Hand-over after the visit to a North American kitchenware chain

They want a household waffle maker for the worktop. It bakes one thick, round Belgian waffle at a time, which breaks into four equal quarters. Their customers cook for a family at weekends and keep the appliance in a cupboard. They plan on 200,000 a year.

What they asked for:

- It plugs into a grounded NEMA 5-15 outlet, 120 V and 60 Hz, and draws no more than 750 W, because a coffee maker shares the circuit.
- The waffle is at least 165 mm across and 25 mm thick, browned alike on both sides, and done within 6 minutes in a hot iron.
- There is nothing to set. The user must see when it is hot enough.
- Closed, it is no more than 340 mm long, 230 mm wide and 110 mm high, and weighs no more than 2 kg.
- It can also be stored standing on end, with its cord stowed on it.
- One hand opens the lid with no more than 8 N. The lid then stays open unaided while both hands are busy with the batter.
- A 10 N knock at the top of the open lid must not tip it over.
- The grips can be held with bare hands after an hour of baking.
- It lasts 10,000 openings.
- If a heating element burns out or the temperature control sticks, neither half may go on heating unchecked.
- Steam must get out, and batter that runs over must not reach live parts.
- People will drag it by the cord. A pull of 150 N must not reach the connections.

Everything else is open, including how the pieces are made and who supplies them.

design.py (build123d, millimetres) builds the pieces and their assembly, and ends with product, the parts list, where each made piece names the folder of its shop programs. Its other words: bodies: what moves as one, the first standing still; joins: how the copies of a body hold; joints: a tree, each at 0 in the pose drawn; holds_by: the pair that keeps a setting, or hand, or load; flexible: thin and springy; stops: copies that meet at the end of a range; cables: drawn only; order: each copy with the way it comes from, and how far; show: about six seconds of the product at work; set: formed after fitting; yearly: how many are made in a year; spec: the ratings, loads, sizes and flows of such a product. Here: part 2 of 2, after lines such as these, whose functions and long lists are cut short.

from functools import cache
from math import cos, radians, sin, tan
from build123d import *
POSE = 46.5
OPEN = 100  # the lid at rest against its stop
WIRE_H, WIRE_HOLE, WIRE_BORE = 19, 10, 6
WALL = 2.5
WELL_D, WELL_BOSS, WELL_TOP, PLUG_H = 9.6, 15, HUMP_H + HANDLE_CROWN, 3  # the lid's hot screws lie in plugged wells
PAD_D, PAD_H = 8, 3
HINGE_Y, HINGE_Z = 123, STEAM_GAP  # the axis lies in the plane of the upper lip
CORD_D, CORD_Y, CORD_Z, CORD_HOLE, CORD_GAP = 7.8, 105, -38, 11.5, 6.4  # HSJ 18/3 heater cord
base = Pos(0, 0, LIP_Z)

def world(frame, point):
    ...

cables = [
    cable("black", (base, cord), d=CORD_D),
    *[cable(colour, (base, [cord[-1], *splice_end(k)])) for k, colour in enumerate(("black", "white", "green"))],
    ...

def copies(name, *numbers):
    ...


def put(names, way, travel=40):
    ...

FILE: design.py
def half_steps(n, back, rear, *control):
    """One half with its handle, built on its plate from the back."""
    return [
        {"put": [f"Plate-{n}"]},
        *[put(names, back) for names in ([f"Heater-{n}"], *control, [f"Earth tag-{n}"], [f"Toothed washer-{n}"], [f"Earth screw-{n}"], [f"Bracket-{n}"], copies("Bracket screw", 2 * n - 1, 2 * n))],
        {"group": f"shell {n}", "steps": [{"put": [f"Shell-{n}"]}, put([f"Shell earth tab-{n}"], [-v for v in back]), put([f"Lead grommet-{n}"], rear, 15)]},
        *[put([name], back) for name in (f"@shell {n}", ("Lower handle-1", "Upper handle-1")[n - 1], f"Wave washer-{n}", f"Handle screw-{n}")],
    ]


below, lid_up, lid_rear = (0, 0, -1), (0, sin(radians(POSE)), cos(radians(POSE))), (0, cos(radians(POSE)), -sin(radians(POSE)))
lid_down = [-v for v in lid_up]
lid_copies = ["Plate-2", "Shell-2", "Heater-2", "Bracket-2", "Earth tag-2", "Toothed washer-2", "Earth screw-2", "Lead grommet-2", "Upper handle-1", "Hinge block-1",
              "Knuckle plate-1", "Neon lamp-1", "Shell earth tab-2", "Wave washer-2", "Handle screw-2", *copies("Block screw", 1, 2), *copies("Bracket screw", 3, 4),
              *copies("Pivot", 1, 2), *copies("Well plug", 1, 2, 3), *copies("Knuckle screw", 1, 2)]
BLACK = "#1e1e20 plastic"

product = {
    "name": "Round Belgian waffle maker",
    "yearly": 200000,
    "pieces": {
        "Plate": {"folder": "plate", "material": "aluminium A380", "finish": "#242426 paint", "set": True},  # black PTFE on face and rim, the back is bare
        "Shell": {"folder": "shell", "material": "stainless steel 304", "finish": "stainless steel"},  # brushed coil
        # The bakelite pieces are a high-heat phenolic grade for 200 C
        "Lower handle": {"folder": "lower_handle", "material": "bakelite", "finish": BLACK},
        "Upper handle": {"folder": "upper_handle", "material": "bakelite", "finish": BLACK},
        "Hinge housing": {"folder": "hinge_housing", "material": "bakelite", "finish": BLACK},
        "Housing cover": {"folder": "housing_cover", "material": "PBT-GF30 V0", "finish": BLACK},
        "Hinge block": {"folder": "hinge_block", "material": "bakelite", "finish": BLACK},
        "Knuckle plate": {"folder": "knuckle_plate", "material": "PBT-GF30 V0", "finish": BLACK},
        "Pivot": {"folder": "pivot", "material": "PA6-GF30 V0", "finish": BLACK},
        "Cord clamp": {"folder": "cord_clamp", "material": "PA6-GF30 V0", "finish": "white plastic"},
        "Bracket": {"folder": "bracket", "material": "galvanised steel DX51D", "finish": "zinc steel"},
        "Fuse clip": {"folder": "fuse_clip", "material": "stainless spring steel 301", "finish": "stainless steel", "flexible": True},
        "Heater": {"bought": "tubular heater 60 V 325 W, 6.5 mm sheath, for two in series", "material": "stainless steel 304", "finish": "blackened steel", "grams": 55},
        "Thermostat": {"bought": "bimetal disc thermostat 185 C 250 V 10 A, normally closed", "material": "ceramic", "finish": "white plastic", "grams": 6},
        "Thermal fuse": {"bought": "thermal fuse 240 C 250 V 10 A in a glass-fibre sleeve", "material": "glass fibre", "finish": "white plastic", "grams": 2},
        "Neon lamp": {"bought": "snap-in neon indicator lamp 120 V 0.2 W with resistor and insulated 250 C leads", "material": "PC", "finish": "red plastic", "grams": 2},
        "Plug": {"bought": "mains plug NEMA 5-15P 125 V 10 A, moulded on its HSJ 3 x 18 AWG heater cord", "material": "PVC", "finish": "black rubber", "grams": 30},
        "Earth tag": {"bought": "ring terminal M4", "material": "brass C260", "finish": "nickel", "grams": 1},
        "Shell earth tab": {"bought": "weld tab terminal 6.3 x 0.8", "material": "stainless steel 304", "finish": "stainless steel"},
        "Toothed washer": {"bought": "toothed lock washer DIN 6798 A4.3", "material": "spring steel", "finish": "zinc steel"},
        "Wave washer": {"bought": "DIN137 M4"},
        "Crimp connector": {"bought": "closed-end crimp connector 300 V 10 A", "material": "PA6", "finish": "white plastic", "grams": 1},
        "Lead grommet": {"bought": f"silicone sleeved grommet {WIRE_BORE} x {WIRE_HOLE} x 1", "material": "silicone", "finish": "white rubber"},
        "Cord grommet": {"bought": f"silicone grommet {CORD_D} x {CORD_HOLE} x {WALL}", "material": "silicone", "finish": "black rubber"},
        "Well plug": {"bought": f"silicone hole plug 10 x {PLUG_H}", "material": "silicone", "finish": "black rubber"},
        "Foot pad": {"bought": f"FOOT {PAD_D}x{PAD_H}"},
        **{name: {"bought": "ISO7045 M4x12"} for name in ("Handle screw", "Block screw")},
        "Housing screw": {"bought": "ISO7045 M4x16"},
        "Earth screw": {"bought": "ISO7045 M4x8"},
        **{name: {"bought": "ISO7045 M3x6"} for name in ("Bracket screw", "Thermostat screw", "Clip screw")},
        # In phenolic the tapping screws are of the thread-cutting kind
        "Knuckle screw": {"bought": "TAPPING 2.9x13", "finish": "blackened steel"},
        **{name: {"bought": "TAPPING 2.9x13"} for name in ("Clamp screw", "Cover screw")},
    },
    "bodies": {"base": ["Plate-1"], "lid": lid_copies},
    "joins": [
        *[[f"Plate-{n}", f"Heater-{n}", "stake"] for n in (1, 2)],
        *[[f"Shell earth tab-{n}", f"Shell-{n}", "weld"] for n in (1, 2)],  # spot welds
        *[[f"Crimp connector-{n}", "Hinge housing-1", "press"] for n in (1, 2, 3)],
        *[[f"Well plug-{n}", "Upper handle-1" if n == 1 else "Hinge block-1", "press"] for n in (1, 2, 3)],
        ["Neon lamp-1", "Hinge block-1", "snap"],
        *[[f"Foot pad-{n}", "Lower handle-1" if n < 3 else "Hinge housing-1", "glue"] for n in (1, 2, 3, 4)],  # self-adhesive
    ],
    "joints": [{"name": "lid", "type": "hinge", "on": "base", "moves": "lid", "at": world(base, (0, HINGE_Y, HINGE_Z)), "axis": [-1, 0, 0],
                "range": [-POSE, OPEN - POSE], "holds_by": "posed"}],  # it swings freely, and rests only at its two stops
    "stops": [{"joint": "lid", "at": -POSE, "between": ["Plate-2", "Plate-1"]},
              {"joint": "lid", "at": OPEN - POSE, "between": ["Hinge block-1", "Hinge housing-1"]}],
    "cables": cables,
    "order": [
        {"put": ["Hinge housing-1"]}, put(copies("Knuckle plate"), lid_up), put(["Pivot-1"], (1, 0, 0)), put(["Pivot-2"], (-1, 0, 0)),
        {"group": "lid", "steps": [
            {"group": "block", "steps": [{"put": ["Hinge block-1"]}, put(copies("Neon lamp"), lid_up)]},  # the lamp is wired to the heater before the shell goes on
            *half_steps(2, lid_up, lid_rear),
            put(["@block"], lid_rear), put(copies("Block screw", 1, 2), lid_up), put(copies("Well plug", 1, 2, 3), lid_up)]},
        put(["@lid"], lid_up), put(copies("Knuckle screw", 1, 2), lid_down, 20),
        {"group": "lower half", "steps": half_steps(1, below, (0, 1, 0), copies("Thermostat"), copies("Thermostat screw", 1, 2), copies("Thermal fuse"), copies("Fuse clip"), copies("Clip screw"))},
        put(["@lower half"], (0, -1, 0), 50), put(copies("Housing screw", 1, 2), below),
        put(copies("Cord grommet"), (-1, 0, 0)), put(copies("Plug"), (0, 1, 0)),
        *[put(names, below) for names in (copies("Crimp connector", 1, 2, 3), copies("Cord clamp"), copies("Clamp screw", 1, 2), copies("Housing cover"),
                                         copies("Cover screw", 1, 2, 3), copies("Foot pad", 1, 2, 3, 4))],
    ],
    "show": [{"move": {"lid": OPEN - POSE}, "seconds": 1.5}, {"move": {"lid": -POSE}, "seconds": 2},
             {"light": True, "seconds": 1.5}, {"light": False, "seconds": 0.3}, {"move": {"lid": 0}, "seconds": 1.2}],
    "spec": {"volts": 120, "watts": 650, "grams": 1800, "hot": {"Heater-1": 280, "Heater-2": 280}},
}
